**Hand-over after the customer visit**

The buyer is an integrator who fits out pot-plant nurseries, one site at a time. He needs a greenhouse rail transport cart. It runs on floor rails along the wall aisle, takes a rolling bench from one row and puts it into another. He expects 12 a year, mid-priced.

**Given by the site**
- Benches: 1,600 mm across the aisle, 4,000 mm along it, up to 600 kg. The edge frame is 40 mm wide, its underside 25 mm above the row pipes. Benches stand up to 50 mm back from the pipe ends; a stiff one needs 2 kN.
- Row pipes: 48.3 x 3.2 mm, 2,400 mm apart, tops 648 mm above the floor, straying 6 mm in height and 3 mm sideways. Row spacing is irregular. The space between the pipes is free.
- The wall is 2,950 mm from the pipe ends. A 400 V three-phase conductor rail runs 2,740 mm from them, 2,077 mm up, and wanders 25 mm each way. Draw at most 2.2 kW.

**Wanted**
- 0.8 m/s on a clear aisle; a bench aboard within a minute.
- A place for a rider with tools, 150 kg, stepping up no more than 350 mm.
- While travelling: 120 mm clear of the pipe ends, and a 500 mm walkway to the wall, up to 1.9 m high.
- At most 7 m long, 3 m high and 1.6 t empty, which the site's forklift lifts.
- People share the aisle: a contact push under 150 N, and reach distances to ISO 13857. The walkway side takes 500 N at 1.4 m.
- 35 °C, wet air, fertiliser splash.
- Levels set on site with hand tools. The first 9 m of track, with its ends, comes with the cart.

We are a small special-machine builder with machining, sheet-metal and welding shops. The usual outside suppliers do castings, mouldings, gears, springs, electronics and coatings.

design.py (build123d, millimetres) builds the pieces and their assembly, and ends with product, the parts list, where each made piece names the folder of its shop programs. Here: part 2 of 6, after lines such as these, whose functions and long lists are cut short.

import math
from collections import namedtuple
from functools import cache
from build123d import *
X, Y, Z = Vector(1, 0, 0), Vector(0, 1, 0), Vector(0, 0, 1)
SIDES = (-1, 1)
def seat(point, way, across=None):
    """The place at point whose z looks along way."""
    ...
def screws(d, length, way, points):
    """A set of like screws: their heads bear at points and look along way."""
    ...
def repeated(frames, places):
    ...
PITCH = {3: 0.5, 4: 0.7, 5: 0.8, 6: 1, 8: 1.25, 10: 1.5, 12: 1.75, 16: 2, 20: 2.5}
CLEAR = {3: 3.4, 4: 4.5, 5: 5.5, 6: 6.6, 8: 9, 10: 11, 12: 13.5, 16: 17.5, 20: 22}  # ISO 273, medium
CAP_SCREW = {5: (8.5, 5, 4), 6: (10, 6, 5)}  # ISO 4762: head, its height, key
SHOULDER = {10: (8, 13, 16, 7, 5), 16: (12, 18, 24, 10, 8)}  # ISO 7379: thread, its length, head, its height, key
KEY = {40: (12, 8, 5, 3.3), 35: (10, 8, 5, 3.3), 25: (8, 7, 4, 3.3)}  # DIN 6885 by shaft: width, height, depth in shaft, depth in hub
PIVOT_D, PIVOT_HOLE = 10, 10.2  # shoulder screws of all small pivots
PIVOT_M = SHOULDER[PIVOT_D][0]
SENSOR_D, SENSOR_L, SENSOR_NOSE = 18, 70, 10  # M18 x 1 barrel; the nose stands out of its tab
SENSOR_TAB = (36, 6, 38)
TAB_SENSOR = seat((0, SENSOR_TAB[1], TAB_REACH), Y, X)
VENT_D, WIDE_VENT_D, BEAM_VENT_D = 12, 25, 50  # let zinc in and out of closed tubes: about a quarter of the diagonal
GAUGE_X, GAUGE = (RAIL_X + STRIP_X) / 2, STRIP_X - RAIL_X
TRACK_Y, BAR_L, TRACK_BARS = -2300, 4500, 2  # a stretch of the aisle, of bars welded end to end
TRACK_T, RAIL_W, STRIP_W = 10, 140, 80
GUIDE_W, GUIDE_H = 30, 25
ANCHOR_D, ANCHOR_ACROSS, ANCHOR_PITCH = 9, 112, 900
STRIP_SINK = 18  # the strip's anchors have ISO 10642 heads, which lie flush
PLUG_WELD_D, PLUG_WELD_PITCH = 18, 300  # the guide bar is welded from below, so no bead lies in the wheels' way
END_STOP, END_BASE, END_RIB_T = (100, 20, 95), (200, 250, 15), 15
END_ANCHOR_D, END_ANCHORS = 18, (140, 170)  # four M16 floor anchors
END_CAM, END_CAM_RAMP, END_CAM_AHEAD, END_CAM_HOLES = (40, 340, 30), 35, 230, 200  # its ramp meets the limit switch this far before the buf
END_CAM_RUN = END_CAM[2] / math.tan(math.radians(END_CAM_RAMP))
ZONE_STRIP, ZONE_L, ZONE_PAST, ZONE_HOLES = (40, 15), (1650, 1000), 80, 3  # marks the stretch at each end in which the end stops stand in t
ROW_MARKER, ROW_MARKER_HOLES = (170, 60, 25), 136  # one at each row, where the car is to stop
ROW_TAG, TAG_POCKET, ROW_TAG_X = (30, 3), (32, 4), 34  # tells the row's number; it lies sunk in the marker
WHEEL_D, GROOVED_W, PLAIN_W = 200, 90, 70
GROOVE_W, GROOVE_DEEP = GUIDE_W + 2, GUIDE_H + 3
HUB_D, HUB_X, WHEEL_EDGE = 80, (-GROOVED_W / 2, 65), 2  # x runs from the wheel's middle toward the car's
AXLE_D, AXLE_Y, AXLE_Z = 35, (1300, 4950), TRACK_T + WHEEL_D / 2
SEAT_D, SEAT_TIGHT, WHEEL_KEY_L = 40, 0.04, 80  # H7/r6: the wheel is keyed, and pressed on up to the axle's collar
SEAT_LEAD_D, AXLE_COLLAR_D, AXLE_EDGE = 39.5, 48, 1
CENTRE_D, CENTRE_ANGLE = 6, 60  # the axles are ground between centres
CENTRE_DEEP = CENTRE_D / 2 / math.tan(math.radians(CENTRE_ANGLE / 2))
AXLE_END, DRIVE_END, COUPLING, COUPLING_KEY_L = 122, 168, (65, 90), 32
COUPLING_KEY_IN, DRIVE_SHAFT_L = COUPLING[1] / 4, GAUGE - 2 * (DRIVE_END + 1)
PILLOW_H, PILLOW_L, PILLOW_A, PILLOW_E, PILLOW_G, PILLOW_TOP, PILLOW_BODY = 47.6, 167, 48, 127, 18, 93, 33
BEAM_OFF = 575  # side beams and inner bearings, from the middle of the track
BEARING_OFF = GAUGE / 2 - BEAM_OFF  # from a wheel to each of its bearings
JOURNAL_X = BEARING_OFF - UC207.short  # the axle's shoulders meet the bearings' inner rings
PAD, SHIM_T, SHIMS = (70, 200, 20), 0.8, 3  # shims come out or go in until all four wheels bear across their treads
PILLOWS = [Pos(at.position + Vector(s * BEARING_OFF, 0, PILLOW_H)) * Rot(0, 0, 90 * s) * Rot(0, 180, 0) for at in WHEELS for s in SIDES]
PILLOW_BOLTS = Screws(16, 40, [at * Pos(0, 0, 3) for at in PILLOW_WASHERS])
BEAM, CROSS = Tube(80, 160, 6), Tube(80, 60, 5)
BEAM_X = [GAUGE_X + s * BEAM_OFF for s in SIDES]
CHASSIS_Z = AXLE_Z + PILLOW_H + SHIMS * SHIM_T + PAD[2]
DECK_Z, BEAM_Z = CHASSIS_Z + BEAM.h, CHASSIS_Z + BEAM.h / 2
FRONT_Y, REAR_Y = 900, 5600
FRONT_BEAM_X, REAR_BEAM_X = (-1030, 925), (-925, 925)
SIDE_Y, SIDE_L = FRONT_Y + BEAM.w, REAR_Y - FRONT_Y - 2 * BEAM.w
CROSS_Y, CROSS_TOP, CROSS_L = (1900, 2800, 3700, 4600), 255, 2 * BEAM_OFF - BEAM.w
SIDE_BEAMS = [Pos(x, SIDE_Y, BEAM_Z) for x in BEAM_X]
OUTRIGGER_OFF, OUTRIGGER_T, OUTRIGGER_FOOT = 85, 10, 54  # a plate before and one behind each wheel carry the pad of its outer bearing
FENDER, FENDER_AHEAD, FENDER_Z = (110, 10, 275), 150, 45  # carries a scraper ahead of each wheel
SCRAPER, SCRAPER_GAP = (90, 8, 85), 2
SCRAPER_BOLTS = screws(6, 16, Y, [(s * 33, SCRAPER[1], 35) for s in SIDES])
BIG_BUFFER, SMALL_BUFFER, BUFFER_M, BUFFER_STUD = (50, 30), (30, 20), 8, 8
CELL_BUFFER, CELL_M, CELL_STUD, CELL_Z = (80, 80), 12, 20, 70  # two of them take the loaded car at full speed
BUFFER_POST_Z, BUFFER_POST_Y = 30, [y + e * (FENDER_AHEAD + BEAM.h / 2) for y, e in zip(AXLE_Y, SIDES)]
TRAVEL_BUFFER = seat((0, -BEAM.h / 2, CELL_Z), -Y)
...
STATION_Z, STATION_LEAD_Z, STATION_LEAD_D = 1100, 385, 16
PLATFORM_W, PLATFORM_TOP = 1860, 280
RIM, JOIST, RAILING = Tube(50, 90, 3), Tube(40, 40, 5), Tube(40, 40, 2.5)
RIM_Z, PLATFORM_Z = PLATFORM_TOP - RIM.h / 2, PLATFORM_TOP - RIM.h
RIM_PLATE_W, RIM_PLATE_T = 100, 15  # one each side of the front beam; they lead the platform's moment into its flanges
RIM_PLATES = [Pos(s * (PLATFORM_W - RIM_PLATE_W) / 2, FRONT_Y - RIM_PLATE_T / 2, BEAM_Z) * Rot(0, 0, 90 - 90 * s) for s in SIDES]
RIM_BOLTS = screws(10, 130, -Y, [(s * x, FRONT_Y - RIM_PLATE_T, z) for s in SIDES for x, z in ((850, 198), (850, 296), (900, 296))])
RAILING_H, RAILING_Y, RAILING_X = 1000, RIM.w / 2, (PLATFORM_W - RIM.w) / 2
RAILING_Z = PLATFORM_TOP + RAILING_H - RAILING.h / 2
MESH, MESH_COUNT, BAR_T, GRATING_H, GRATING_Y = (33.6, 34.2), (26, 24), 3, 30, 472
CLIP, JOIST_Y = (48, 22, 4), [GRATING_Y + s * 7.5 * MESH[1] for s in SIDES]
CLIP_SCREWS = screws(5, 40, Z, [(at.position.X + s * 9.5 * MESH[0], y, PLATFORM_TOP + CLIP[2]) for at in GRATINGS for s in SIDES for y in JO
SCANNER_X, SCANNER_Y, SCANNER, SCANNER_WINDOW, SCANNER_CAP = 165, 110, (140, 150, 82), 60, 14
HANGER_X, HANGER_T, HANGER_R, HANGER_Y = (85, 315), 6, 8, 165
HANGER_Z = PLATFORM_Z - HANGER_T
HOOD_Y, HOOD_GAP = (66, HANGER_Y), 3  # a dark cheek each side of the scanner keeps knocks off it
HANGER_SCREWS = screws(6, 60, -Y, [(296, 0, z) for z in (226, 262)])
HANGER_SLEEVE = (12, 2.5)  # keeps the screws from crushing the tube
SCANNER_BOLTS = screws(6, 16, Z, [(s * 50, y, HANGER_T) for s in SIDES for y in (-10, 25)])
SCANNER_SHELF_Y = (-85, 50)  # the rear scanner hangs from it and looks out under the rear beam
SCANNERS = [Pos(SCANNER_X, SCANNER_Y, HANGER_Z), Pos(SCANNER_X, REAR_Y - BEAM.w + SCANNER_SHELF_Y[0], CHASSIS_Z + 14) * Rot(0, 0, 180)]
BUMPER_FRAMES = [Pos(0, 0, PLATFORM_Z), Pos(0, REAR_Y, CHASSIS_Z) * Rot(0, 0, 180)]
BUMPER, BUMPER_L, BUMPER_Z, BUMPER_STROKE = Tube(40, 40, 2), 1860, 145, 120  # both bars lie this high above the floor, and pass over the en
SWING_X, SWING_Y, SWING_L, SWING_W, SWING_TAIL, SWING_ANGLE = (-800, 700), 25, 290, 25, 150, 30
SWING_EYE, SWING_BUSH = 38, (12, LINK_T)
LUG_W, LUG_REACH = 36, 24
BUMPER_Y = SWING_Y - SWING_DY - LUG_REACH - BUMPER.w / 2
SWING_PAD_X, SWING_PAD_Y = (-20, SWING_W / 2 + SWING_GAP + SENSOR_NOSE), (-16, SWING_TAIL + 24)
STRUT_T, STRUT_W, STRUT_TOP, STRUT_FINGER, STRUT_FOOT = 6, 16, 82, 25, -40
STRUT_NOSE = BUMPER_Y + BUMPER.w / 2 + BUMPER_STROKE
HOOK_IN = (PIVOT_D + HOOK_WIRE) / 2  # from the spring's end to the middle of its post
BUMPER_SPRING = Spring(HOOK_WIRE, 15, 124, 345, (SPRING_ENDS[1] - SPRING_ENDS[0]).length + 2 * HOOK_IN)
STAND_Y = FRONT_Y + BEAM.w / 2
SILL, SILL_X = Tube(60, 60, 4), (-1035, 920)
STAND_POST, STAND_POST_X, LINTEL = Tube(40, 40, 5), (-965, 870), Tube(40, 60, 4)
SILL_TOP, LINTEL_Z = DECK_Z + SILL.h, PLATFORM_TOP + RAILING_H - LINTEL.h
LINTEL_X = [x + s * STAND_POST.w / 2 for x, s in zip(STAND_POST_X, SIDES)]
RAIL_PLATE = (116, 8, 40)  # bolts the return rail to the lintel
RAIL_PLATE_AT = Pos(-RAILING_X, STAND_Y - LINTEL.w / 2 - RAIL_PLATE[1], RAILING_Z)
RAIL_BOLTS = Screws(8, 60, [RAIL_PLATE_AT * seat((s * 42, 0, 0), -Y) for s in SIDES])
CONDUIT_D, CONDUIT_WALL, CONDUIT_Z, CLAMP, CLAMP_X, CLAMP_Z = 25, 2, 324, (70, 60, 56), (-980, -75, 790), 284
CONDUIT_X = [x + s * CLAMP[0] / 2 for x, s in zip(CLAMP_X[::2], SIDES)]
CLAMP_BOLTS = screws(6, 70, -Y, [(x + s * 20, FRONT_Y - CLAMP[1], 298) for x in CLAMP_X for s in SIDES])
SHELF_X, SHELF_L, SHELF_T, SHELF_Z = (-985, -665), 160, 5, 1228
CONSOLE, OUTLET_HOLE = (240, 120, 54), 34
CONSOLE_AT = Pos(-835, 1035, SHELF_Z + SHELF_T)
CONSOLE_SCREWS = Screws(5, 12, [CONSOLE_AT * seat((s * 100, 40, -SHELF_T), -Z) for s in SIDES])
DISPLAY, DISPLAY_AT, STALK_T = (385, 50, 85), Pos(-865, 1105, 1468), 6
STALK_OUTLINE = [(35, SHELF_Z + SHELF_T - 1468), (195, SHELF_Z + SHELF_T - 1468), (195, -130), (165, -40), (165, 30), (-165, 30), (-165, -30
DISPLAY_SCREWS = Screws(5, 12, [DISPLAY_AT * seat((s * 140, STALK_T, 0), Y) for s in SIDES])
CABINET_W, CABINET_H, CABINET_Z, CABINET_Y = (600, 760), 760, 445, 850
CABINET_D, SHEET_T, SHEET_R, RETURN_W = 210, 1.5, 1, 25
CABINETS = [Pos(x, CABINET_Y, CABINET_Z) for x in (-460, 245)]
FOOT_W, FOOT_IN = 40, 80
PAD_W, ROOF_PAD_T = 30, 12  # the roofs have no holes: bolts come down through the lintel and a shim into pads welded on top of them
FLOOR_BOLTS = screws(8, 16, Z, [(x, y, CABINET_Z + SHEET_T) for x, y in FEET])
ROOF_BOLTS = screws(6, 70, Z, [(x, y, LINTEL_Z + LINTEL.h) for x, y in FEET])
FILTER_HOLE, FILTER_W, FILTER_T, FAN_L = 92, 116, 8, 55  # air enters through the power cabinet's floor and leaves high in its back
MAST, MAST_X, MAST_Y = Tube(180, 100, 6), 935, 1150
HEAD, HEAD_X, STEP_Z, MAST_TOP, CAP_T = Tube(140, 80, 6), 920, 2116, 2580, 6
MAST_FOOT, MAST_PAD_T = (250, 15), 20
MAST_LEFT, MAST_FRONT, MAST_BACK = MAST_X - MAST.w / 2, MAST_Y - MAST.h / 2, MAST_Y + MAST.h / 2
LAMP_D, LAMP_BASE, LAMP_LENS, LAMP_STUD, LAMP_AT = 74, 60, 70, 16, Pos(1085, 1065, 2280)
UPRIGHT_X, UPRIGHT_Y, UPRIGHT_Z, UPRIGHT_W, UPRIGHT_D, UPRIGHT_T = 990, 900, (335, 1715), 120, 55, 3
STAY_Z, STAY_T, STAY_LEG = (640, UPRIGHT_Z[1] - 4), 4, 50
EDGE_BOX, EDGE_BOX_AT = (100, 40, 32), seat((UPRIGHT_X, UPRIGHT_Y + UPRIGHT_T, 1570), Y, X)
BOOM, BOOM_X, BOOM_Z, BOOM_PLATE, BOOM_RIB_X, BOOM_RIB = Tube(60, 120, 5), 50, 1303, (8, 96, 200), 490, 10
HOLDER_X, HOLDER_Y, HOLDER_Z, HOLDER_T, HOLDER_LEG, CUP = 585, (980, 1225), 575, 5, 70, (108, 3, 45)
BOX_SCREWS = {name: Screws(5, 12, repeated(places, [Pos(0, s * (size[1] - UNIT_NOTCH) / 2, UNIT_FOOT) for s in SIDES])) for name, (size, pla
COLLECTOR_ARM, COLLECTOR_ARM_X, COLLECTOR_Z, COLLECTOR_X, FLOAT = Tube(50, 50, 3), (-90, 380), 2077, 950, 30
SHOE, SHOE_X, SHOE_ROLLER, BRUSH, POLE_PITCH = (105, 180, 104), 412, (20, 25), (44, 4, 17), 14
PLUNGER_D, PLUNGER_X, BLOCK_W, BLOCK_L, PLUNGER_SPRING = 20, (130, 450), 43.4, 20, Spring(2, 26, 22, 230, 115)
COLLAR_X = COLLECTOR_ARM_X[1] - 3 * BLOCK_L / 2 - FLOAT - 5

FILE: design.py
BLOCK_X = [COLLECTOR_ARM_X[1] - BLOCK_L / 2, COLLAR_X, COLLAR_X - BLOCK_L - PLUNGER_SPRING.fitted]  # front guide, collar, rear guide
BLOCK_SCREWS = screws(5, 14, Z, [(x, 0, COLLECTOR_ARM.h / 2) for x in BLOCK_X[::2]])
COLLAR_SCREW = screws(6, 30, Z, [(BLOCK_X[1], 0, BLOCK_W / 2)])
PLUNGER_HOLE, FLOAT_SLOT = PLUNGER_D + 0.3, (2 * FLOAT + CAP_SCREW[COLLAR_SCREW.d][0], CAP_SCREW[COLLAR_SCREW.d][0] + 0.4)
SHOE_SCREW = screws(6, 30, Z, [(SHOE_X + 20, 0, BLOCK_W / 2)])

# Where the other pieces stand
FRONT_BEAM_AT = Pos(0, STAND_Y, BEAM_Z)
CROSSES = [Pos(GAUGE_X, y, CROSS_TOP - CROSS.h / 2) for y in CROSS_Y]
DRIVE_COVER_AT = Pos(0, DRIVE_COVER_Y[0], DECK_Z)
TROUGH_AT = Pos(0, TROUGH_Y, DECK_Z)
ANCHOR_PIN_Z = SHAFT_Z + PITCH_R - ROLLER_Z + ARM_H / 2
BENCH_BUFFER = seat((0, 0, BENCH_BUFFER_Z - BEARER_TOP), -X)
RIM_AT = Pos(0, RIM.w / 2, RIM_Z)
JOISTS = [Pos(0, y, PLATFORM_TOP - GRATING_H - JOIST.h / 2) for y in JOIST_Y]
HANGER_AT = Pos(0, RIM.w, HANGER_Z)
STAND_POSTS = [Pos(x, STAND_Y, SILL_TOP) for x in STAND_POST_X]
LINTEL_AT = Pos(0, STAND_Y, LINTEL_Z + LINTEL.h / 2)
CLAMPS = [Pos(x, FRONT_Y, CLAMP_Z) for x in CLAMP_X]
CONDUIT_AT = Pos(0, FRONT_Y - CLAMP[1] / 2, CONDUIT_Z)
SHELF_AT = Pos(0, STAND_Y + LINTEL.w / 2, SHELF_Z)
CONSOLE_OUTLET = CONSOLE_AT * seat((-20, 30, 0), -Z)
MAST_AT, HEAD_AT = Pos(MAST_X, MAST_Y, 0), Pos(HEAD_X, MAST_Y, 0)
MAST_PAD_X = BEAM_X[1] - 20, MAST_X + MAST_FOOT[0] / 2
EDGE_LEAD, AERIAL_LEAD = seat((UPRIGHT_X, MAST_FRONT, 1660), -Y), seat((MAST_X + MAST.w / 2, MAST_Y, 1740), X)
BOOM_LEAD = seat((MAST_LEFT, MAST_Y, BOOM_Z), -X)
LAMP_SHELF_AT = Pos(0, MAST_Y - HEAD.h / 2, LAMP_AT.position.Z)
UPRIGHT_AT = Pos(UPRIGHT_X, UPRIGHT_Y, 0)
EDGE_TAILS = [seat((UPRIGHT_X, UPRIGHT_Y + UPRIGHT_T, z), Y) for z in (390, EDGE_BOX_AT.position.Z)]
STAYS = [Pos(UPRIGHT_X, MAST_FRONT, z) for z in STAY_Z]
BOOM_AT = Pos(0, MAST_Y, BOOM_Z)
HOLDER_AT = Pos(MAST_LEFT, 0, HOLDER_Z)
BRACKET_AT = Pos(COLLECTOR_X, MAST_BACK, COLLECTOR_Z)
REAR_BEAM_AT, SILL_AT = Pos(0, REAR_Y - BEAM.w / 2, BEAM_Z), Pos(0, STAND_Y, DECK_Z + SILL.h / 2)
BUMPERS = [at * Pos(0, BUMPER_Y, BUMPER_Z - at.position.Z) for at in BUMPER_FRAMES]
BEARER_AT, BENCH_STOP_AT = Pos(0, 0, BEARER_TOP - BEARER.h / 2), Pos(PIPE_X[1], 0, BEARER_TOP)
BEACON_AT = Pos(HEAD_X, MAST_Y, MAST_TOP)

# Materials with their finishes
GALVANISED = ("mild steel S235", "#7d8082 hot-dip zinc")
PLATED = ("mild steel S235", "zinc steel")
RED = ("mild steel S235", "#7d1f30 paint")
BROWN = ("mild steel S235", "#54302c paint")
DARK = ("mild steel S235", "#33383b paint")
GREEN = ("mild steel S235", "#1c3a2c paint")
TRACK_STEEL = ("mild steel S235", "#4c4a45 paint")
CREAM = ("steel DC01", "#bdb9a6 paint")
CREAM_BAR = ("mild steel S235", CREAM[1])
ALUMINIUM = ("aluminium 5052-H32", "aluminium")
RED_ALUMINIUM, WHITE_ALUMINIUM = (ALUMINIUM[0], "#9c2236 paint"), (ALUMINIUM[0], "#d8dadd paint")
FOAM, LAMINATE = ("foam", "black foam"), ("FR4", "green plastic")
SHEET = ("galvanised steel DX51D", "zinc steel")
SHAFT_STEEL = ("steel C45", "blackened steel")
GIRDER_STEEL = ("structural steel S355", GALVANISED[1])
PLATED_S355, CHANNEL_STEEL = (GIRDER_STEEL[0], PLATED[1]), (GIRDER_STEEL[0], DARK[1])
AXLE_STEEL = ("alloy steel 42CrMo4", SHAFT_STEEL[1])
BRONZE = ("phosphor bronze", "bronze")
STAINLESS = ("stainless steel 304", "stainless steel")
ACETAL = ("acetal (POM)", "black plastic")
SPRING_STEEL = ("spring steel", "zinc steel")


# Features

UP, DOWN = (Align.CENTER, Align.CENTER, Align.MIN), (Align.CENTER, Align.CENTER, Align.MAX)
CUT = Mode.SUBTRACT


def mid(size, at=0):
    return at - size / 2, at + size / 2


def across(way, at=0):
    """The sketch plane square to an axis, with the other two axes in their order."""
    return Plane.YZ.offset(at) if way == X else Plane.XZ.offset(-at) if way == Y else Plane.XY.offset(at)


def block(xs, ys, zs, mode=Mode.ADD):
    """A block between three pairs of limits."""
    with Locations(Vector(*(sum(limits) / 2 for limits in (xs, ys, zs)))):
        Box(*(abs(b - a) for a, b in (xs, ys, zs)), mode=mode)


def rod(d, start, way, length, mode=Mode.ADD):
    with Locations(seat(start, way)):
        Cylinder(d / 2, length, align=UP, mode=mode)


def slab(way, us, vs, span, r=2):
    """A plate with round corners, square to way."""
    with BuildSketch(across(way, min(span))) as outline:
        with Locations((sum(us) / 2, sum(vs) / 2)):
            RectangleRounded(abs(us[1] - us[0]), abs(vs[1] - vs[0]), r)
    extrude(outline.sketch, amount=abs(span[1] - span[0]), dir=way)


def tube(way, size, span):
    """Cold-formed tube to EN 10219 about an axis."""
    with BuildSketch(across(way, span[0])) as section:
        RectangleRounded(size.w, size.h, 2 * size.wall)
        RectangleRounded(size.w - 2 * size.wall, size.h - 2 * size.wall, size.wall, mode=CUT)
    extrude(section.sketch, amount=span[1] - span[0], dir=way)


def pipe(way, d, wall, span):
    with BuildSketch(across(way, span[0])) as section:
        Circle(d / 2)
        Circle(d / 2 - wall, mode=CUT)
    extrude(section.sketch, amount=span[1] - span[0], dir=way)


def fold(way, points, t, r, span):
    """Sheet t thick that lies left of the line through points, bent along way with the inner radius r."""
    line = [Vector(*point) for point in points]
    ways = [(b - a).normalized() for a, b in zip(line, line[1:])]
    lefts = [Vector(-w.Y, w.X) for w in ways]
    other = [line[0] + lefts[0] * t, *(p + (a + b) * t / (1 + a.dot(b)) for p, a, b in zip(line[1:], lefts, lefts[1:])), line[-1] + lefts[-1] * t]
    with BuildSketch(across(way, span[0])) as section:
        Polygon(*line, *other[::-1], align=None)
        for k in range(1, len(line) - 1):
            inner, outer = (other[k], line[k]) if ways[k - 1].cross(ways[k]).Z > 0 else (line[k], other[k])
            fillet(section.vertices().sort_by_distance(inner)[0], r)
            fillet(section.vertices().sort_by_distance(outer)[0], r + t)
    extrude(section.sketch, amount=span[1] - span[0], dir=way)


def turned(way, points):
    """The body of revolution of (radius, length) points about an axis."""
    with BuildSketch(Plane(origin=(0, 0, 0), x_dir=Y if way == X else X, z_dir=(Y if way == X else X).cross(way))) as section:
        Polygon(*points, align=None)
    revolve(section.sketch, axis=Axis((0, 0, 0), way))


def drill(d, seats, depth, at=Location()):
    """Holes under seats, in the piece that stands at `at`."""
    with Locations(*[at.inverse() * place for place in seats]):
        Cylinder(d / 2, depth, align=DOWN, mode=CUT)


def clear(sets, at=Location()):
    for bolts in sets:
        drill(CLEAR[bolts.d], bolts.seats, bolts.length + bolts.d, at)


def tap(sets, at=Location()):
    for bolts in sets:
        drill(bolts.d, bolts.seats, bolts.length + bolts.d, at)


def tap_blind(d, seats, depth, at=Location()):
    """Blind threads, drilled three pitches deeper."""
    drill(d, seats, depth, at)
    drill(round(d - PITCH[d], 1), seats, depth + 3 * PITCH[d], at)


def vent(way, size, points, d=VENT_D):
    drill(d, [seat(point, way) for point in points], 1.5 * size.wall)


def keyway(shaft_d, length, place):
    """A closed keyway along the x of place, whose z points out of the shaft's axis."""
    width, height, deep, _ = KEY[shaft_d]
    with BuildSketch(Plane(place).offset(shaft_d / 2 - deep)) as slot:
        SlotOverall(length, width)
    extrude(slot.sketch, amount=height, mode=CUT)


def keyed_bore(d, way, toward, span):
    """An H7 bore along way with a DIN 6885 keyway."""
    width, _, _, deep = KEY[d]
    with BuildSketch(Plane(origin=way * span[0], z_dir=way, x_dir=toward)) as section:
        Circle(d / 2)
        Rectangle(d / 2 + deep, width, align=(Align.MIN, Align.CENTER))
    extrude(section.sketch, amount=span[1] - span[0], mode=CUT)


def mitre(point, way):
    """Cuts off what lies beyond point along way."""
    split(bisect_by=Plane(origin=point, z_dir=way), keep=Keep.BOTTOM)


# Track

def make_rail_foot():
    with BuildPart() as foot:
        block(mid(RAIL_W), (0, BAR_L), (0, TRACK_T))
        with Locations((0, BAR_L / 2, TRACK_T)), GridLocations(ANCHOR_ACROSS, ANCHOR_PITCH, 2, BAR_L // ANCHOR_PITCH):
            Hole(ANCHOR_D / 2, TRACK_T)  # M8 floor anchors
        with Locations((0, BAR_L / 2, TRACK_T)), GridLocations(1, PLUG_WELD_PITCH, 1, BAR_L // PLUG_WELD_PITCH):
            Hole(PLUG_WELD_D / 2, TRACK_T)
    return foot.part


def make_guide_bar():
    with BuildPart() as bar:
        block(mid(GUIDE_W), (0, BAR_L), (0, GUIDE_H))
    return bar.part


def make_running_strip():
    with BuildPart() as strip:
        block(mid(STRIP_W), (0, BAR_L), (0, TRACK_T))
        with Locations((0, BAR_L / 2, TRACK_T)), GridLocations(1, ANCHOR_PITCH, 1, BAR_L // ANCHOR_PITCH):
            CounterSinkHole(ANCHOR_D / 2, STRIP_SINK / 2, TRACK_T, 90)  # M8 floor anchors
    return strip.part


def make_end_stop():
    width, t, height = END_STOP
    with BuildPart() as stop:
        slab(Y, mid(width), (END_BASE[2], END_BASE[2] + height), (-t, 0), 5)
    return stop.part


def make_end_stop_base():
    width, length, t = END_BASE
    with BuildPart() as base:
        slab(Z, mid(width), (10 - length, 10), (0, t), 10)
        with Locations((0, 10 - length / 2)), GridLocations(*END_ANCHORS, 2, 2):
            Hole(END_ANCHOR_D / 2)
    return base.part


def make_end_stop_rib():
    front, back, low = -END_STOP[1], 20 - END_BASE[1], END_BASE[2]
    with BuildPart() as rib:
        with BuildSketch(across(X)):
            Polygon((back, low), (front, low), (front, low + END_STOP[2] - 5), (back, low + 10), align=None)
        extrude(amount=END_RIB_T / 2, both=True)
    return rib.part


def make_end_cam():
    width, length, height = END_CAM
    with BuildPart() as cam:
        with BuildSketch(across(X)):
            Polygon((-length / 2, 0), (length / 2, 0), (length / 2 - END_CAM_RUN, height), (END_CAM_RUN - length / 2, height), align=None)
        extrude(amount=width / 2, both=True)
        with Locations((0, 0, height)), GridLocations(1, END_CAM_HOLES, 1, 2):
            CounterSinkHole(ANCHOR_D / 2, STRIP_SINK / 2, height, 90)  # M8 floor anchors
    return cam.part


def zone_strip(length):
    width, height = ZONE_STRIP
    with BuildPart() as strip:
        block(mid(width), mid(length), (0, height))
        with Locations((0, 0, height)), GridLocations(1, (length - 100) / (ZONE_HOLES - 1), 1, ZONE_HOLES):
            CounterSinkHole(ANCHOR_D / 2, STRIP_SINK / 2, height, 90)  # M8 floor anchors
    return strip.part


def make_front_zone_strip():
    return zone_strip(ZONE_L[0])


def make_rear_zone_strip():
    return zone_strip(ZONE_L[1])


def make_row_marker():
    length, width, height = ROW_MARKER
    with BuildPart() as marker:
        block(mid(length), mid(width), (0, height))
        with Locations((0, 0, height)), GridLocations(ROW_MARKER_HOLES, 1, 2, 1):
            CounterSinkHole(ANCHOR_D / 2, STRIP_SINK / 2, height, 90)  # M8 floor anchors
        drill(TAG_POCKET[0], [Pos(ROW_TAG_X, 0, height)], TAG_POCKET[1])
    return marker.part


# Running gear

def wheel(rim):
    """A wheel about x with its long hub toward +x; rim runs from the outer face to the hub."""
    bore, hub, (out, end) = SEAT_D / 2, HUB_D / 2, HUB_X
    with BuildPart() as body:
        turned(X, [(bore, out + 1), (bore + 1, out), *rim, (hub, end - 1), (hub - 1, end), (bore + 1, end), (bore, end - 1)])
        block(HUB_X, (0, bore + KEY[SEAT_D][3]), mid(KEY[SEAT_D][0]), CUT)  # keyway, DIN 6885
    return body.part


def make_grooved_wheel():
    r, half, gap, edge = WHEEL_D / 2, GROOVED_W / 2, GROOVE_W / 2, WHEEL_EDGE
    outer = [(r - edge, -half), (r, edge - half), (r, -gap - edge), (r - edge, -gap), (r - GROOVE_DEEP, -gap)]
    return wheel([*outer, *((radius, -x) for radius, x in outer[::-1]), (HUB_D / 2, half)])


def make_plain_wheel():
    r, half, hub, edge = WHEEL_D / 2, PLAIN_W / 2, HUB_D / 2, WHEEL_EDGE
    outer = [(hub, -half), (r - edge, -half), (r, edge - half)]
    return wheel([(hub - 1, -GROOVED_W / 2), (hub, 1 - GROOVED_W / 2), *outer, *((radius, -x) for radius, x in outer[::-1])])


def axle(end):
    """From the outside in: journal, lead for the wheel, seat, collar, journal."""
    journal, lead, fit, collar, edge = AXLE_D / 2, SEAT_LEAD_D / 2, (SEAT_D + SEAT_TIGHT) / 2, AXLE_COLLAR_D / 2, AXLE_EDGE
    outer = [(0, CENTRE_DEEP - AXLE_END), (CENTRE_D / 2, -AXLE_END), (journal - edge, -AXLE_END), (journal, edge - AXLE_END), (journal, -JOURNAL_X)]
    middle = [(lead, -JOURNAL_X), (lead, HUB_X[0] - edge), (fit, HUB_X[0]), (fit, HUB_X[1]), (collar, HUB_X[1]), (collar, JOURNAL_X)]
    turned(X, [*outer, *middle, (journal, JOURNAL_X), (journal, end - edge), (journal - edge, end), (CENTRE_D / 2, end), (0, end - CENTRE_DEEP)])
    keyway(SEAT_D, WHEEL_KEY_L, Pos(sum(HUB_X) / 2, 0, 0))


def make_drive_axle():
    with BuildPart() as bar:
        axle(DRIVE_END)
        keyway(AXLE_D, COUPLING_KEY_L, Pos(DRIVE_END - COUPLING_KEY_IN, 0, 0))
    return bar.part


def make_idle_axle():
    with BuildPart() as bar:
        axle(AXLE_END)
    return bar.part


def make_drive_shaft():
    with BuildPart() as shaft:
        rod(AXLE_D, (-DRIVE_SHAFT_L / 2, 0, 0), X, DRIVE_SHAFT_L)  # bright bar, h9
        for x, length in DRIVE_KEYS:
            keyway(AXLE_D, length, Pos(x, 0, 0))
    return shaft.part


def outrigger(*top):
    """A plate from the side beam over the wheel to the outer bearing's pad; top is its outline from there back to the beam."""
    (heel, toe), low = mid(OUTRIGGER_FOOT, 2 * BEARING_OFF - BEAM.w / 2), 2 * BEAM.wall
    with BuildPart() as plate:
        with BuildSketch(across(Y)):
            Polygon((0, low), (heel - low, low), (heel, 0), (toe, 0), (toe, low), *top, align=None)
        extrude(amount=OUTRIGGER_T / 2, both=True)
    return plate.part


def make_outrigger():
    height = BEAM.h - 2 * BEAM.wall
    return outrigger((50, height), (0, height))


def make_bearing_shim():
    with BuildPart() as shim:
        slab(Z, mid(PILLOW_L), mid(PILLOW_A), (-SHIM_T, 0), 5)
        clear([PILLOW_BOLTS], PILLOWS[0])
    return shim.part


def make_bearing_pad():
    with BuildPart() as pad:
        slab(Z, mid(PAD[1]), mid(PAD[0]), (-SHIMS * SHIM_T - PAD[2], -SHIMS * SHIM_T), 5)
        tap([PILLOW_BOLTS], PILLOWS[0])
    return pad.part


def torque_arm(g):
    """Sits on the spigot and the bolt circle of the gearbox's side face."""
    reach, drop = TORQUE_EYE
    hub, eye = g.circle / 2 + 14, TORQUE_BUSH[0] - 4
    turn, lean = math.atan2(-drop, reach), math.acos((hub - eye) / math.hypot(reach, drop))
    flanks = [Vector(math.cos(turn + s * lean), math.sin(turn + s * lean)) for s in SIDES]
    with BuildPart() as arm:
        with BuildSketch(across(X)):
            Circle(hub)
            Polygon(flanks[0] * hub, Vector(reach, -drop) + flanks[0] * eye, Vector(reach, -drop) + flanks[1] * eye, flanks[1] * hub, align=None)
            with Locations((reach, -drop)):
                Circle(eye)
                Circle(TORQUE_BUSH[0] / 2, mode=CUT)
            Circle(g.spigot / 2 + 0.2, mode=CUT)
        extrude(amount=TORQUE_T, dir=X)
        clear([TORQUE_SCREWS[g]])
    return arm.part


def make_torque_arm():
    return torque_arm(TRAVEL_DRIVE)


def make_slide_torque_arm():
    return torque_arm(SLIDE_DRIVE)


def make_torque_lug():
    reach, width, t = TORQUE_LUG
    with BuildPart() as lug:
        with BuildSketch():
            Circle(width / 2)
            Rectangle(reach, width, align=(Align.MIN, Align.CENTER))
            Circle(CLEAR[TORQUE_BOLTS.d] / 2, mode=CUT)
        extrude(amount=t / 2, both=True)
    return lug.part


def make_fender():
    with BuildPart() as fender:
        slab(Y, mid(FENDER[0]), (0, FENDER[2]), (-FENDER[1], 0))
        tap([SCRAPER_BOLTS])
    return fender.part


def make_buffer_post():
    with BuildPart() as post:
        tube(Z, BEAM, (BUFFER_POST_Z, CHASSIS_Z))
        drill(CELL_M, [TRAVEL_BUFFER], BEAM.wall)
        for face in POST_FACES:
            tap([SWITCH_SCREWS], face.inverse())
    return post.part


def scraper(notched):
    low = TRACK_T + SCRAPER_GAP - FENDER_Z
    with BuildPart() as blade:
        slab(Y, mid(SCRAPER[0]), (low, low + SCRAPER[2]), (0, SCRAPER[1]))
        if notched:
            block(mid(GUIDE_W + 2 * SCRAPER_GAP), (0, SCRAPER[1]), (low, low + GUIDE_H), CUT)
        clear([SCRAPER_BOLTS])
    return blade.part


def make_rail_scraper():
    return scraper(True)


def make_strip_scraper():
    return scraper(False)


# Chassis

def make_side_beam():
    with BuildPart() as beam:
        tube(Y, BEAM, (0, SIDE_L))
        vent(-Z, BEAM, [(0, y, -BEAM.h / 2) for y in (SIDE_L - 40, *(y - SIDE_Y for y in BUFFER_POST_Y))], BEAM_VENT_D)
        tap([COVER_BOLTS, DRIVE_COVER_BOLTS, GIRDER_BOLTS, GUARD_BOLTS, TROUGH_SCREWS], SIDE_BEAMS[0])
    return beam.part


def beam_vents(side):
    """Open the side beams' ends into this beam, whose own ends are open in the bath."""
    vent(side * Y, BEAM, [(x, side * BEAM.w / 2, s * BEAM.h / 4) for x in BEAM_X for s in SIDES], BEAM_VENT_D)


def make_front_beam():
    with BuildPart() as beam:
        tube(X, BEAM, FRONT_BEAM_X)
        beam_vents(1)
        tap([CLAMP_BOLTS], FRONT_BEAM_AT)
        clear([RIM_BOLTS], FRONT_BEAM_AT)
    return beam.part


def make_rear_beam():
    with BuildPart() as beam:
        tube(X, BEAM, REAR_BEAM_X)
        beam_vents(-1)
    return beam.part


def make_cross_member():
    with BuildPart() as member:
        tube(X, CROSS, mid(CROSS_L))
        vent(-Z, CROSS, [(s * (CROSS_L / 2 - 30), 0, -CROSS.h / 2) for s in SIDES], WIDE_VENT_D)
        tap([TRAY_SCREWS], CROSSES[0])
    return member.part


def make_post_stool():
    with BuildPart() as stool:
        block((0, STOOL), mid(STOOL_L), (0, STOOL_T))  # angle 100 x 100 x 10
        block((0, STOOL_T), mid(STOOL_L), (0, STOOL))
        drill(CLEAR[POST_D], [Pos(POST_OUT, y, STOOL_T) for y in POST_Y], STOOL_T)
    return stool.part


def make_marker_bracket():
    with BuildPart() as bracket:
        fold(X, [(0, CROSS_TOP - 10 - MARKER.position.Z), (0, 0), (MARKER_FOOT, 0)], MARKER_T, GIRDER_R, mid(MARKER_W))
        drill(SENSOR_D, [*MARKER_SENSORS, ROW_READER], MARKER_T)
    return bracket.part


def make_sensor_tab():
    with BuildPart() as tab:
        slab(Y, mid(SENSOR_TAB[0]), (0, SENSOR_TAB[2]), (0, SENSOR_TAB[1]))
        drill(SENSOR_D, [TAB_SENSOR], SENSOR_TAB[1])
    return tab.part


def make_cable_tray():
    half = TRAY_W / 2
    with BuildPart() as tray:
        fold(X, [(-half, TRAY_H), (-half, 0), (half, 0), (half, TRAY_H)], TRAY_T, TRAY_T, mid(TRAY_L))
        with GridLocations(TRAY_L / TRAY_DRAINS, 0, TRAY_DRAINS, 1):
            Hole(VENT_D / 2)
        clear([TRAY_SCREWS], TRAYS[0])
    return tray.part


def make_deck_cover():
    half = COVER_L / 2
    with BuildPart() as cover:
        fold(X, [(half, -COVER_LIP), (half, COVER_T), (-half, COVER_T), (-half, -COVER_LIP)], COVER_T, COVER_T, mid(CROSS_L - 10))
        slab(Z, mid(2 * BEAM_OFF + BEAM.w), mid(COVER_L - 8 * COVER_T), (0, COVER_T), 5)
        clear([COVER_BOLTS], COVERS[0])
    return cover.part

def make_drive_cover():
    with BuildPart() as cover:
        fold(X, [(0, SPLASH_H), (0, 0), (DRIVE_COVER_Y[1] - DRIVE_COVER_Y[0], 0)], COVER_T, COVER_T, DRIVE_COVER_X)
        with BuildSketch():
            with Locations((TRAVEL_BOX.position.X, AXLE_Y[0] + motor_stations(TRAVEL_DRIVE)[2] + LEVER_Y - DRIVE_COVER_Y[0])):
                SlotOverall(*LEVER_SLOT, rotation=90)  # the brake's hand release
        extrude(amount=COVER_T, mode=CUT)
        clear([DRIVE_COVER_BOLTS], DRIVE_COVER_AT)
    return cover.part


# Push-pull slide

def make_rear_girder():
    height = SHAFT_Z - DECK_Z
    with BuildPart() as girder:
        fold(X, [(GIRDER_W, GIRDER_H), (0, GIRDER_H), (0, 0), (GIRDER_W, 0)], GIRDER_T, GIRDER_R, GIRDER_X)
        with BuildSketch(across(Y)):
            with Locations((SHAFT_X, height)):
                Circle((SHAFT_D + 15) / 2)
            with Locations((IDLER_X + sum(TAKE_UP) / 2, height)):
                SlotCenterToCenter(TAKE_UP[1] - TAKE_UP[0], CLEAR[IDLER_BOLTS.d])
        extrude(amount=GIRDER_T, dir=Y, mode=CUT)
        with BuildSketch():
            with Locations(*[(GIRDERS[1].inverse() * place).position - Z * GIRDER_T for place in GIRDER_BOLTS.seats[4:]]):
                SlotCenterToCenter(2 * GIRDER_SHIFT, CLEAR[GIRDER_BOLTS.d], rotation=90)
        extrude(amount=GIRDER_T, mode=CUT)
        clear([OVAL_BOLTS, CHANNEL_SCREWS], GIRDERS[1])
    return girder.part


def make_front_girder():
    with BuildPart() as girder:
        add(mirror(make_rear_girder(), Plane.XZ, mode=Mode.PRIVATE))
    return girder.part


def make_roller_channel():
    """Screwed to its girder after that is galvanised, so no weld or zinc run spoils its track, which is left bare and greased."""
    length = GIRDER_X[1] - GIRDER_X[0]
    with BuildPart() as channel:
        block(mid(length), mid(CHANNEL_IN + 2 * CHANNEL_T), (0, CHANNEL_W))
        block(mid(length), mid(CHANNEL_IN), (CHANNEL_T, CHANNEL_W), CUT)
        tap([CHANNEL_SCREWS], CHANNELS[1])
    return channel.part


def make_stop_tab():
    with BuildPart() as tab:
        slab(Z, mid(STOP_TAB[1]), mid(STOP_TAB[2]), (-STOP_TAB[0], 0))
        Hole(BUFFER_M / 2)
    return tab.part


def make_take_up_block():
    with BuildPart() as slider:
        slab(Z, mid(TAKE_UP_BLOCK[2]), mid(TAKE_UP_BLOCK[0]), (0, TAKE_UP_BLOCK[1]), 3)
        Hole(IDLER_BOLTS.d / 2)
    return slider.part


def make_take_up_lug():
    t, width, height = TAKE_UP_LUG
    with BuildPart() as lug:
        slab(X, (0, width), mid(height), mid(t))
        drill(TAKE_UP_BOLTS.d, [seat((t / 2, TAKE_UP_BOLTS.seats[1].position.Y - SLIDE_Y - WEB_OUT, 0), X)], t)
    return lug.part


def make_idler_spacer():
    outer, bore, length = IDLER_SPACER
    with BuildPart() as spacer:
        Cylinder(outer / 2, length, align=UP)
        Hole(bore / 2)
    return spacer.part


def make_cross_shaft():
    with BuildPart() as shaft:
        rod(SHAFT_D, (0, 0, 0), Y, SHAFT_Y[1] - SHAFT_Y[0])  # bright bar, h9
        for y, length in SHAFT_KEYS:  # in one line, which keeps the chains in step
            keyway(SHAFT_D, length, seat((0, y - SHAFT_Y[0], 0), Z, Y))
    return shaft.part


def chain_guard(side):
    """Its lip reaches over the chain to the anchor's neck; unbolted, it moves aside along the cross shaft."""
    top, end = GUARD_H - GUARD_T, GIRDER_X[1]
    with BuildPart() as guard:
        fold(X, [(-side * GUARD_FOOT, 0), (0, 0), (0, top), (side * GUARD_LIP, top)][::side], GUARD_T, GUARD_T, (GIRDER_X[0] + GUARD_GAP, end - GUARD_GAP))
        with BuildSketch(across(Y, -GUARD_T)):
            with Locations((end, SHAFT_Z - DECK_Z)):
                SlotCenterToCenter(2 * (end - SHAFT_X), GUARD_SLOT)
        extrude(amount=2 * GUARD_T, dir=Y, mode=CUT)
        with BuildSketch():
            with Locations(*[(x, -side * GUARD_BOLT_IN) for x in BEAM_X]):
                SlotCenterToCenter(2 * GUARD_SHIFT, CLEAR[GUARD_BOLTS.d], rotation=90)
        extrude(amount=GUARD_T, mode=CUT)
    return guard.part


def make_front_guard():
    return chain_guard(-1)


def make_rear_guard():
    return chain_guard(1)


def make_chain_floor():
    with BuildPart() as floor:
        slab(Z, mid(GIRDER_X[1] - GIRDER_X[0]), (GUARD_OFF + GUARD_GAP - GIRDER_OFF, 0), (0, CHAIN_FLOOR_T))
    return floor.part


def make_chain_roof():
    with BuildPart() as roof:
        slab(Z, mid(GIRDER_X[1] - GIRDER_X[0]), (ARM_OUT - GIRDER_OFF, 0), (-CHAIN_FLOOR_T, 0))
    return roof.part


def make_guard_cap():
    """Shuts an end of the chain's room, and the guard's slot up to the shaft."""
    inner, reach = GUARD_OFF - GUARD_T - GUARD_GAP - GIRDER_OFF, GIRDER_X[1] - SHAFT_X - GUARD_SLOT / 2
    with BuildPart() as cap:
        fold(Z, [(0, GIRDER_T + CAP_LUG[1]), (0, inner), (-reach, inner)], GUARD_T, GUARD_T, mid(CAP_H))
        clear([CAP_BOLTS])
    return cap.part


def make_cap_lug():
    t, width = CAP_LUG
    with BuildPart() as lug:
        slab(X, (GIRDER_T, GIRDER_T + width), mid(CAP_H - 20), (-t, 0))
        tap([CAP_BOLTS])
    return lug.part


def make_chain_trough():
    half = TROUGH_W / 2
    with BuildPart() as trough:
        fold(X, [(-half, TROUGH_H), (-half, 0), (half, 0), (half, TROUGH_H)], TROUGH_T, TROUGH_T, TROUGH_X)
        clear([TROUGH_SCREWS], TROUGH_AT)
    return trough.part


def make_slide_arm():
    spine = (ARM_X[0], ARM_RISE), (ARM_CRANK_X[0], ARM_RISE), (ARM_CRANK_X[1], 0), (ARM_X[1], 0)
    with BuildPart() as arm:
        with BuildSketch(across(Y)) as outline:
            Polygon(*((x, z + s * ARM_H / 2) for s in SIDES for x, z in spine[::-s]), align=None)
            ends = outline.vertices().group_by(Axis.X)
            fillet(ends[0] + ends[-1], 4)
        extrude(amount=ARM_T / 2, both=True)
        drill(STUD_D, ROLLERS[len(ROLLER_X):], ARM_T, Pos(0, CHAIN_OFF, 0))
        clear([PAD_BOLTS], Pos(0, CHAIN_OFF, 0))
    return arm.part


def make_crossbar():
    half = ARM_OUT - ARM_T
    with BuildPart() as bar:
        tube(Y, CROSSBAR, (-half, half))
        vent(-Z, CROSSBAR, [(0, s * (half - 30), -CROSSBAR.h / 2) for s in SIDES], WIDE_VENT_D)
        tap([DRAG_HEAD_SCREWS], CROSSBAR_AT)
    return bar.part


def make_roller_spacer():
    with BuildPart() as spacer:
        pipe(Z, ROLLER_SPACER[0], ROLLER_SPACER[1], (0, ROLLER_SPACER[2]))
    return spacer.part


def make_chain_anchor():
    """Straddles the upper run; the connecting link's pins pass through its cheeks and the chain's two ends."""
    (length, width, height), (neck_w, neck_h) = ANCHOR, ANCHOR_NECK
    with BuildPart() as anchor:
        block(mid(length), mid(width), (-height, 0))
        block(mid(length), mid(ANCHOR_SLOT[0]), (-height, ANCHOR_SLOT[1] - height), CUT)
        block(mid(length), (-width / 2, 0), (-neck_h, 0), CUT)  # the guard's lip runs here
        block(mid(length), (neck_w, width / 2), (-neck_h, 0), CUT)  # and the roof here; the neck is welded through and dressed flush
        drill(ANCHOR_HOLE, [seat((s * CHAIN_P / 2, width / 2, ANCHOR_PIN_Z), Y) for s in SIDES], width)
    return anchor.part


def make_striker():
    with BuildPart() as striker:
        slab(X, (-ARM_T / 2 - STRIKER_T, STRIKER_OUT - CHAIN_OFF), (-STRIKER_LEG, STRIKER_H), mid(STRIKER_T), 4)
        block(mid(STRIKER_T), (-ARM_T / 2, STRIKER_OUT), (-STRIKER_LEG, 0), CUT)  # sits astride the arm's inner edge
        block(mid(STRIKER_T), (ARM_T / 2, STRIKER_OUT), (0, STRIKER_RELIEF), CUT)  # clears the girder
    return striker.part


def make_wear_pad():
    length, thick, height = WEAR_PAD
    with BuildPart() as pad:
        block(mid(length), (0, thick), mid(height))
        chamfer(pad.faces().sort_by(Axis.Y)[-1].edges().filter_by(Axis.Z), 3)
        tap_blind(PAD_BOLTS.d, [seat((place.position.X, 0, 0), -Y) for place in PAD_BOLTS.seats[:2]], 21)
    return pad.part


# Catch

def make_catch_pin():
    r, (low, top) = (CATCH_D - CATCH_PLAY) / 2, CATCH_Z
    with BuildPart() as pin:
        turned(Z, [(0, low), (r - 1, low), (r, low + 1), (r, top - CATCH_NOSE[0]), (r - CATCH_NOSE[1], top), (0, top)])
        block((-CATCH_D, -CATCH_FLAT), mid(CATCH_D), mid(CATCH_SEAT, CATCH_EYE_Z), CUT)  # seat for the stud
        drill(PIVOT_M, [CATCH_STUD], CATCH_D, Pos(CATCH_X, 0, 0))
    return pin.part


def make_catch_guide():
    thick, width, height = CATCH_GUIDE
    with BuildPart() as guide:
        block(mid(thick), mid(width), (CATCH_GUIDE_Z, CATCH_GUIDE_Z + height))
        Hole(CATCH_BUSH[0] / 2)  # H7
        chamfer(guide.edges().filter_by(GeomType.CIRCLE), 1)
    return guide.part


def make_catch_plate():
    with BuildPart() as plate:
        slab(X, mid(CATCH_PLATE_W), (CATCH_PIVOT.position.Z - CATCH_PLATE_W / 2, 0), (0, CATCH_PLATE_T), 5)
        drill(PIVOT_M, [CATCH_PIVOT], CATCH_PLATE_T, Pos(CATCH_FACE, 0, 0))
    return plate.part


def eye_spacer(pivot_l):
    with BuildPart() as spacer:
        pipe(Z, *EYE_SPACER, (0, pivot_l - EYE_PIVOT_L))
    return spacer.part


def make_stud_spacer():
    return eye_spacer(CATCH_STUD_L)


def make_pivot_spacer():
    return eye_spacer(CATCH_PIVOT_L)


# Bench tracks

def make_track_bearer():
    with BuildPart() as bearer:
        tube(X, BEARER, BEARER_X)
    return bearer.part


def make_track_pipe():
    with BuildPart() as track:
        pipe(X, PIPE_D, PIPE_WALL, PIPE_X)
        drill(VENT_D, [seat((PIPE_X[1] - 30, 0, -PIPE_D / 2), -Z)], PIPE_D / 2)
    return track.part


def make_pipe_saddle():
    rise = PIPE_Z - BEARER_TOP
    with BuildPart() as saddle:
        with BuildSketch(across(X)):
            Rectangle(SADDLE_W, rise - 18, align=(Align.CENTER, Align.MIN))
            with Locations((0, rise)):
                Circle(PIPE_D / 2, mode=CUT)
        extrude(amount=SADDLE_T / 2, both=True)
    return saddle.part


def make_bench_stop():
    with BuildPart() as stop:
        slab(X, mid(BENCH_STOP[1]), (0, BENCH_STOP[2]), (0, BENCH_STOP[0]), 4)
        drill(BUFFER_M, [BENCH_BUFFER], BENCH_STOP[0])
    return stop.part


def make_post_pad():
    with BuildPart() as pad:
        slab(Z, mid(POST_PAD[0]), mid(POST_PAD[1]), (0, POST_PAD[2]), 3)
        with Locations(*[(0, y) for y in POST_Y]):
            Hole(POST_D / 2)
    return pad.part


def make_bridge_cheek():
    nose, stroke = BEARER_X[0], BRIDGE_DRIVE.stroke
    rise = math.ceil(BRIDGE_TILT * (GUIDE_X[1] - CAM_X + stroke))  # of the cam stud, as the bridge lifts
    with BuildPart() as cheek:
        with BuildSketch(across(Y)):
            Polygon((nose, BEARER_TOP), (CHEEK_BACK, BEARER_TOP), (CHEEK_BACK, FINGER_Z - 20), (CHEEK_BACK + 20, FINGER_Z), (PIPE_X[0], FINGER_Z), (PIPE_X[0], PIPE_TOP), (nose + 20, PIPE_TOP), (nose, PIPE_TOP - 4), align=None)
            with Locations((CAM_X - stroke / 2, EYE_Z + rise / 2)):
                SlotCenterToCenter(stroke + 4, PIVOT_D + 4 + rise, mode=CUT)
        extrude(amount=CHEEK_T / 2, both=True)
        clear([GUIDE_BOLTS])
    return cheek.part


def make_bridge():
    """Its top runs level to the shoulder, which meets the end of the row's pipe. The front slot widens where its guide stands once the tongue enters."""
    (shoulder, tail), guide_l, stroke = BLADE_X, BRIDGE_GUIDE[0], BRIDGE_DRIVE.stroke
    edges = (0, TONGUE_ROOT[1]), (TONGUE_L, TONGUE_TIP[1]), (TONGUE_L, TONGUE_TIP[0]), (TONGUE_LAND, TONGUE_ROOT[0]), (0, TONGUE_ROOT[0])
    slot_l, floor, relief = guide_l + stroke + 2, GUIDE_Z - SLOT_H / 2, BRIDGE_TILT * (GUIDE_X[1] - GUIDE_X[0] + guide_l / 2)
    end = GUIDE_X[0] + (stroke + slot_l) / 2
    start = end - guide_l - TONGUE_L
    with BuildPart() as blade:
        with BuildSketch(across(Y)) as outline:
            Polygon((shoulder + NOSE_L, BLADE_Z), (tail, BLADE_Z), (tail, PIPE_TOP), (shoulder, PIPE_TOP), *((shoulder - reach, PIPE_Z + z) for reach, z in edges), align=None)
            with Locations(*[(x + stroke / 2, GUIDE_Z) for x in GUIDE_X]):
                RectangleRounded(slot_l, SLOT_H, 3, mode=CUT)
            Polygon((start - 4 * relief, floor), (start, floor - relief), (end, floor - relief), (end, GUIDE_Z), align=None, mode=CUT)
            fillet(outline.vertices().sort_by_distance((end, floor - relief))[0], 3)
        extrude(amount=BLADE_T / 2, both=True)
        drill(PIVOT_M, [BRIDGE_PINS[0], CAM_PIN], BLADE_T)
    return blade.part


def make_bridge_guide():
    with BuildPart() as guide:
        slab(Y, mid(BRIDGE_GUIDE[0]), mid(BRIDGE_GUIDE[2]), mid(BRIDGE_GUIDE[1]), 8)
        clear([GUIDE_BOLTS], Pos(GUIDE_X[0], 0, GUIDE_Z))
    return guide.part


def eye_lug(height, r, t, m=PIVOT_M):
    """A lug that stands on the bearer, with a pivot's thread at its top."""
    with BuildPart() as lug:
        with BuildSketch(across(Y)):
            Circle(r)
            Rectangle(2 * r, height, align=(Align.CENTER, Align.MAX))
            Circle(m / 2, mode=CUT)
        extrude(amount=t / 2, both=True)
    return lug.part


def make_actuator_lug():
    return eye_lug(EYE_Z - BEARER_TOP, 14, BLADE_T)


def make_pawl_lug():
    return eye_lug(PAWL_Z - BEARER_TOP, 20, PAWL_LUG_T, SHOULDER[PAWL_PIVOT_D][0])


def make_pawl():
    crest = Vector(math.sqrt(PAWL_FACE_R ** 2 - PAWL_TOP ** 2), PAWL_TOP)
    tail, (low, high) = PAWL_STUD.X + PAWL_RIM + PAWL_OVER, mid(2 * PAWL_RIM, PAWL_STUD.Y)
    with BuildPart() as pawl:
        with BuildSketch(across(Y)):
            with BuildLine():
                Polyline(crest, crest - X * PAWL_CREST, (0, PAWL_HUB), (0, -PAWL_HUB), (PAWL_STUD.X - PAWL_RIM, low), (tail, low), (tail, high), (PAWL_FACE_R, 0))
                RadiusArc((PAWL_FACE_R, 0), crest, -PAWL_FACE_R)
            make_face()
            Circle(PAWL_HUB)
            Circle(PAWL_HOLE / 2, mode=CUT)
            SlotCenterPoint(PAWL_STUD + PAWL_RUN / 2, PAWL_STUD - PAWL_RUN.normalized() * PAWL_OVER, PAWL_SLOT, mode=CUT)
        extrude(amount=LINK_T / 2, both=True)
    return pawl.part


# Fence and hood

def make_fence_arm():
    with BuildPart() as arm:
        tube(X, FENCE_ARM, FENCE_ARM_X)
        vent(-Z, FENCE_ARM, [(FENCE_ARM_X[0] + 30, 0, -FENCE_ARM.h / 2)], WIDE_VENT_D)
    return arm.part


def make_fence_post():
    """A stop station's cable runs down inside it, and leaves by the vent."""
    with BuildPart() as post:
        tube(Z, FENCE_POST, (0, FENCE_TOP - DECK_Z))
        for s, z in zip(SIDES, (STATION_LEAD_Z, STATION_Z)):
            vent(s * X, FENCE_POST, [(s * FENCE_POST.w / 2, 0, z - DECK_Z)], STATION_LEAD_D)
        tap([BOX_SCREWS["Stop station"], PANEL_BOLTS._replace(seats=repeated(PANELS, PANEL_BOLTS.seats))], FENCE_POSTS[1])
        tap([HOOD_BOLTS], HOOD_ENDS[0].inverse() * FENCE_POSTS[1])
    return post.part


def make_drive_hood():
    """Shuts off the cross shaft, its collars and the strikers' buffers from the walkway."""
    (low, high), t = mid(DRIVE_HOOD_H), DRIVE_HOOD_T
    with BuildPart() as hood:
        fold(Y, [(DRIVE_HOOD_D - DRIVE_HOOD_FLOOR, low), (DRIVE_HOOD_D, low), (DRIVE_HOOD_D, high), (0, high)], t, t, mid(DRIVE_HOOD_L))
        drill(8, [Pos(0, s * DRIVE_HOOD_L / 4, low + t) for s in SIDES], t)  # drains
    return hood.part


def make_hood_end():
    (width, height), t = HOOD_FLANGE, DRIVE_HOOD_T
    with BuildPart() as end:
        fold(Z, [(0, width), (0, 0), (DRIVE_HOOD_D, 0)], t, t, mid(height))
        slab(Y, (4 * t, DRIVE_HOOD_D), mid(DRIVE_HOOD_H), (0, t), 2 * t)
        clear([HOOD_BOLTS])
    return end.part


# Platform, guardrail and bumpers

def make_platform_front():
    with BuildPart() as rim:
        tube(X, RIM, mid(PLATFORM_W))
        for s in SIDES:
            mitre((s * RAILING_X, 0, 0), (s, 1, 0))
        vent(-Z, RIM, [(s * (RAILING_X - 22), -4, -RIM.h / 2) for s in SIDES], WIDE_VENT_D)
        clear([HANGER_SCREWS], RIM_AT)
        drill(HANGER_SLEEVE[0] + 0.5, [at * seat((0, 0, -RIM.w), -Z) for at in HANGER_SCREWS.seats], RIM.wall, RIM_AT)
    return rim.part


def make_platform_side():
    length = FRONT_Y - RIM_PLATE_T - RIM.w / 2
    with BuildPart() as rim:
        tube(Y, RIM, (-RIM.w, length))
        mitre((0, 0, 0), (-1, -1, 0))
        for s in SIDES:
            vent(s * Z, RIM, [(0, length - 30, s * RIM.h / 2)], WIDE_VENT_D)
    return rim.part


def make_rim_plate():
    with BuildPart() as plate:
        slab(Y, mid(RIM_PLATE_W), mid(BEAM.h), mid(RIM_PLATE_T), 5)
        clear([RIM_BOLTS], RIM_PLATES[1])
    return plate.part


def joist(k):
    half = PLATFORM_W / 2 - RIM.w
    with BuildPart() as member:
        tube(X, JOIST, (-half, half))
        vent(-Z, JOIST, [(s * (half - 25), 0, -JOIST.h / 2) for s in SIDES])
        tap([CLIP_SCREWS, BOX_SCREWS["Platform box"]], JOISTS[k])
    return member.part


def make_front_joist():
    return joist(0)


def make_rear_joist():
    return joist(1)


def make_grating_clip():
    with BuildPart() as clip:
        slab(Z, mid(CLIP[0]), mid(CLIP[1]), (-CLIP[2], 0), 4)
        Hole(CLEAR[CLIP_SCREWS.d] / 2)
    return clip.part


def make_handrail():
    with BuildPart() as rail:
        tube(X, RAILING, mid(2 * RAILING_X + RAILING.w))
        for s in SIDES:
            mitre((s * RAILING_X, 0, 0), (s, 0, -1))
        vent(-Z, RAILING, [(s * (RAILING_X - 60), 0, -RAILING.h / 2) for s in SIDES])
    return rail.part


def make_corner_post():
    height = RAILING_Z - PLATFORM_TOP
    with BuildPart() as post:
        tube(Z, RAILING, (0, height + RAILING.h))
        mitre((0, 0, height), (1, 0, 1))
        vent(X, RAILING, [(RAILING.w / 2, 0, 25)])
    return post.part


def make_middle_post():
    height = RAILING_H - RAILING.h
    with BuildPart() as post:
        tube(Z, RAILING, (0, height))
        vent(Y, RAILING, [(0, RAILING.h / 2, z) for z in (25, height - 25)])
    return post.part


def make_return_rail():
    span = RAILING_Y + RAILING.w / 2, RAIL_PLATE_AT.position.Y
    with BuildPart() as rail:
        tube(Y, RAILING, span)
        vent(-Z, RAILING, [(0, y - s * 25, -RAILING.h / 2) for y, s in zip(span, SIDES)])
    return rail.part


def make_rail_plate():
    width, t, height = RAIL_PLATE
    with BuildPart() as plate:
        slab(Y, mid(width), mid(height), (0, t), 4)
        clear([RAIL_BOLTS], RAIL_PLATE_AT)
    return plate.part


def make_scanner_hanger():
    with BuildPart() as hanger:
        fold(X, [(0, RIM.h), (0, 0), (HANGER_Y - RIM.w, 0)], HANGER_T, HANGER_R, HANGER_X)
        tap([HANGER_SCREWS], HANGER_AT)
        clear([SCANNER_BOLTS], SCANNERS[0].inverse() * HANGER_AT)
    return hanger.part


def make_scanner_cheek():
    with BuildPart() as cheek:
        slab(X, HOOD_Y, (-SCANNER[2], 0), mid(HANGER_T))
    return cheek.part


def make_scanner_shelf():
    with BuildPart() as shelf:
        slab(Z, mid(SCANNER[0]), SCANNER_SHELF_Y, (0, HANGER_T), 5)
        clear([SCANNER_BOLTS])
    return shelf.part


def make_hanger_sleeve():
    with BuildPart() as sleeve:
        pipe(Z, *HANGER_SLEEVE, (-RIM.w, -RIM.wall))
    return sleeve.part


def make_bumper_bar():
    with BuildPart() as bar:
        tube(X, BUMPER, mid(BUMPER_L))
    return bar.part


def make_bumper_lug():
    with BuildPart() as lug:
        with BuildSketch():
            Circle(LUG_W / 2)
            Rectangle(LUG_W, LUG_REACH, align=(Align.CENTER, Align.MAX))
            Circle(PIVOT_M / 2, mode=CUT)
        extrude(amount=-LINK_T)
    return lug.part


def make_bumper_arm():
    tail = SWING_TAIL + SENSOR_D / 2
    with BuildPart() as arm:
        with BuildSketch():
            with Locations((0, (tail - SWING_L) / 2)):
                SlotCenterToCenter(SWING_L + tail, SWING_W, rotation=90)
            with Locations((0, 0), (0, -SWING_L)):
                Circle(SWING_EYE / 2)
                Circle(SWING_BUSH[0] / 2, mode=CUT)  # H7
        extrude(amount=LINK_T / 2, both=True)
    return arm.part


def make_pivot_pad():
    with BuildPart() as pad:
        slab(Z, SWING_PAD_X, SWING_PAD_Y, (0, LINK_T), 3)
        Hole(PIVOT_M / 2)
    return pad.part


def square_pad(t, hole):
    with BuildPart() as pad:
        slab(Z, mid(PAD_W), mid(PAD_W), (0, t), 3)
        Hole(hole / 2)
    return pad.part


def make_tapped_pad():
    """Takes a bumper spring's post."""
    return square_pad(LINK_T, PIVOT_M)


def make_bumper_strut():
    """Its finger is the arm's rest, and its nose ends the bumper's stroke."""
    heel = STRUT_NOSE + STRUT_FINGER
    with BuildPart() as strut:
        with BuildSketch(across(X)):
            Polygon((0, STRUT_TOP), (STRUT_NOSE, -4), (STRUT_NOSE, STRUT_FOOT), (heel, STRUT_FOOT), (heel, -10), (0, STRUT_TOP - 2 * STRUT_W), align=None)
        extrude(amount=STRUT_T, dir=-X)
    return strut.part


def coil(spring):
    with BuildPart() as body:
        pipe(Z, spring.outer, spring.wire, (0, spring.fitted))
    return body.part


def make_bumper_spring():
    with BuildPart() as spring:
        add(coil(BUMPER_SPRING))
        for z in (HOOK_IN, BUMPER_SPRING.fitted - HOOK_IN):  # the hooks' eyes
            rod(PIVOT_D, (0, -BUMPER_SPRING.outer / 2, z), Y, BUMPER_SPRING.outer, CUT)
    return spring.part


# Cabinet stand and console

def make_sill():
    with BuildPart() as sill:
        tube(X, SILL, SILL_X)
    return sill.part


def make_stand_post():
    height = LINTEL_Z - SILL_TOP
    with BuildPart() as post:
        tube(Z, STAND_POST, (0, height))
        vent(Y, STAND_POST, [(0, STAND_POST.h / 2, z) for z in (25, height - 25)])
        tap([BOX_SCREWS["Console junction"]], STAND_POSTS[0])
    return post.part


def make_lintel():
    with BuildPart() as lintel:
        tube(X, LINTEL, LINTEL_X)
        clear([RAIL_BOLTS, ROOF_BOLTS], LINTEL_AT)
    return lintel.part


def make_roof_pad():
    return square_pad(ROOF_PAD_T, ROOF_BOLTS.d)


def make_roof_shim():
    """Cut a millimetre or two thicker or thinner where the gap asks."""
    return square_pad(LINTEL_Z - CABINET_Z - CABINET_H - ROOF_PAD_T, CLEAR[ROOF_BOLTS.d])


def make_cabinet_foot():
    with BuildPart() as foot:
        block(mid(FOOT_W), mid(FOOT_W), (SILL_TOP - CABINET_Z, 0))
        tap_blind(FLOOR_BOLTS.d, [Location()], 18)
    return foot.part


def make_conduit():
    with BuildPart() as conduit:
        pipe(X, CONDUIT_D, CONDUIT_WALL, CONDUIT_X)
    return conduit.part


def make_console_shelf():
    with BuildPart() as shelf:
        slab(Z, SHELF_X, (0, SHELF_L), (0, SHELF_T), 4)
        clear([CONSOLE_SCREWS], SHELF_AT)
        drill(OUTLET_HOLE, [CONSOLE_OUTLET * Pos(0, 0, SHELF_T)], SHELF_T, SHELF_AT)
    return shelf.part

def make_display_stalk():
    with BuildPart() as stalk:
        with BuildSketch(across(Y)) as outline:
            Polygon(*STALK_OUTLINE, align=None)
            fillet(outline.vertices().filter_by(lambda v: v.Y > STALK_OUTLINE[0][1] + 1), 8)
        extrude(amount=STALK_T, dir=Y)
        clear([DISPLAY_SCREWS], DISPLAY_AT)
    return stalk.part


# Cabinets: k is 0 for the controls on the left and 1 for the power gear on the right

def filter_hole(place):
    with Locations(CABINETS[1].inverse() * place):
        Box(FILTER_HOLE, FILTER_HOLE, SHEET_T, align=DOWN, mode=CUT)
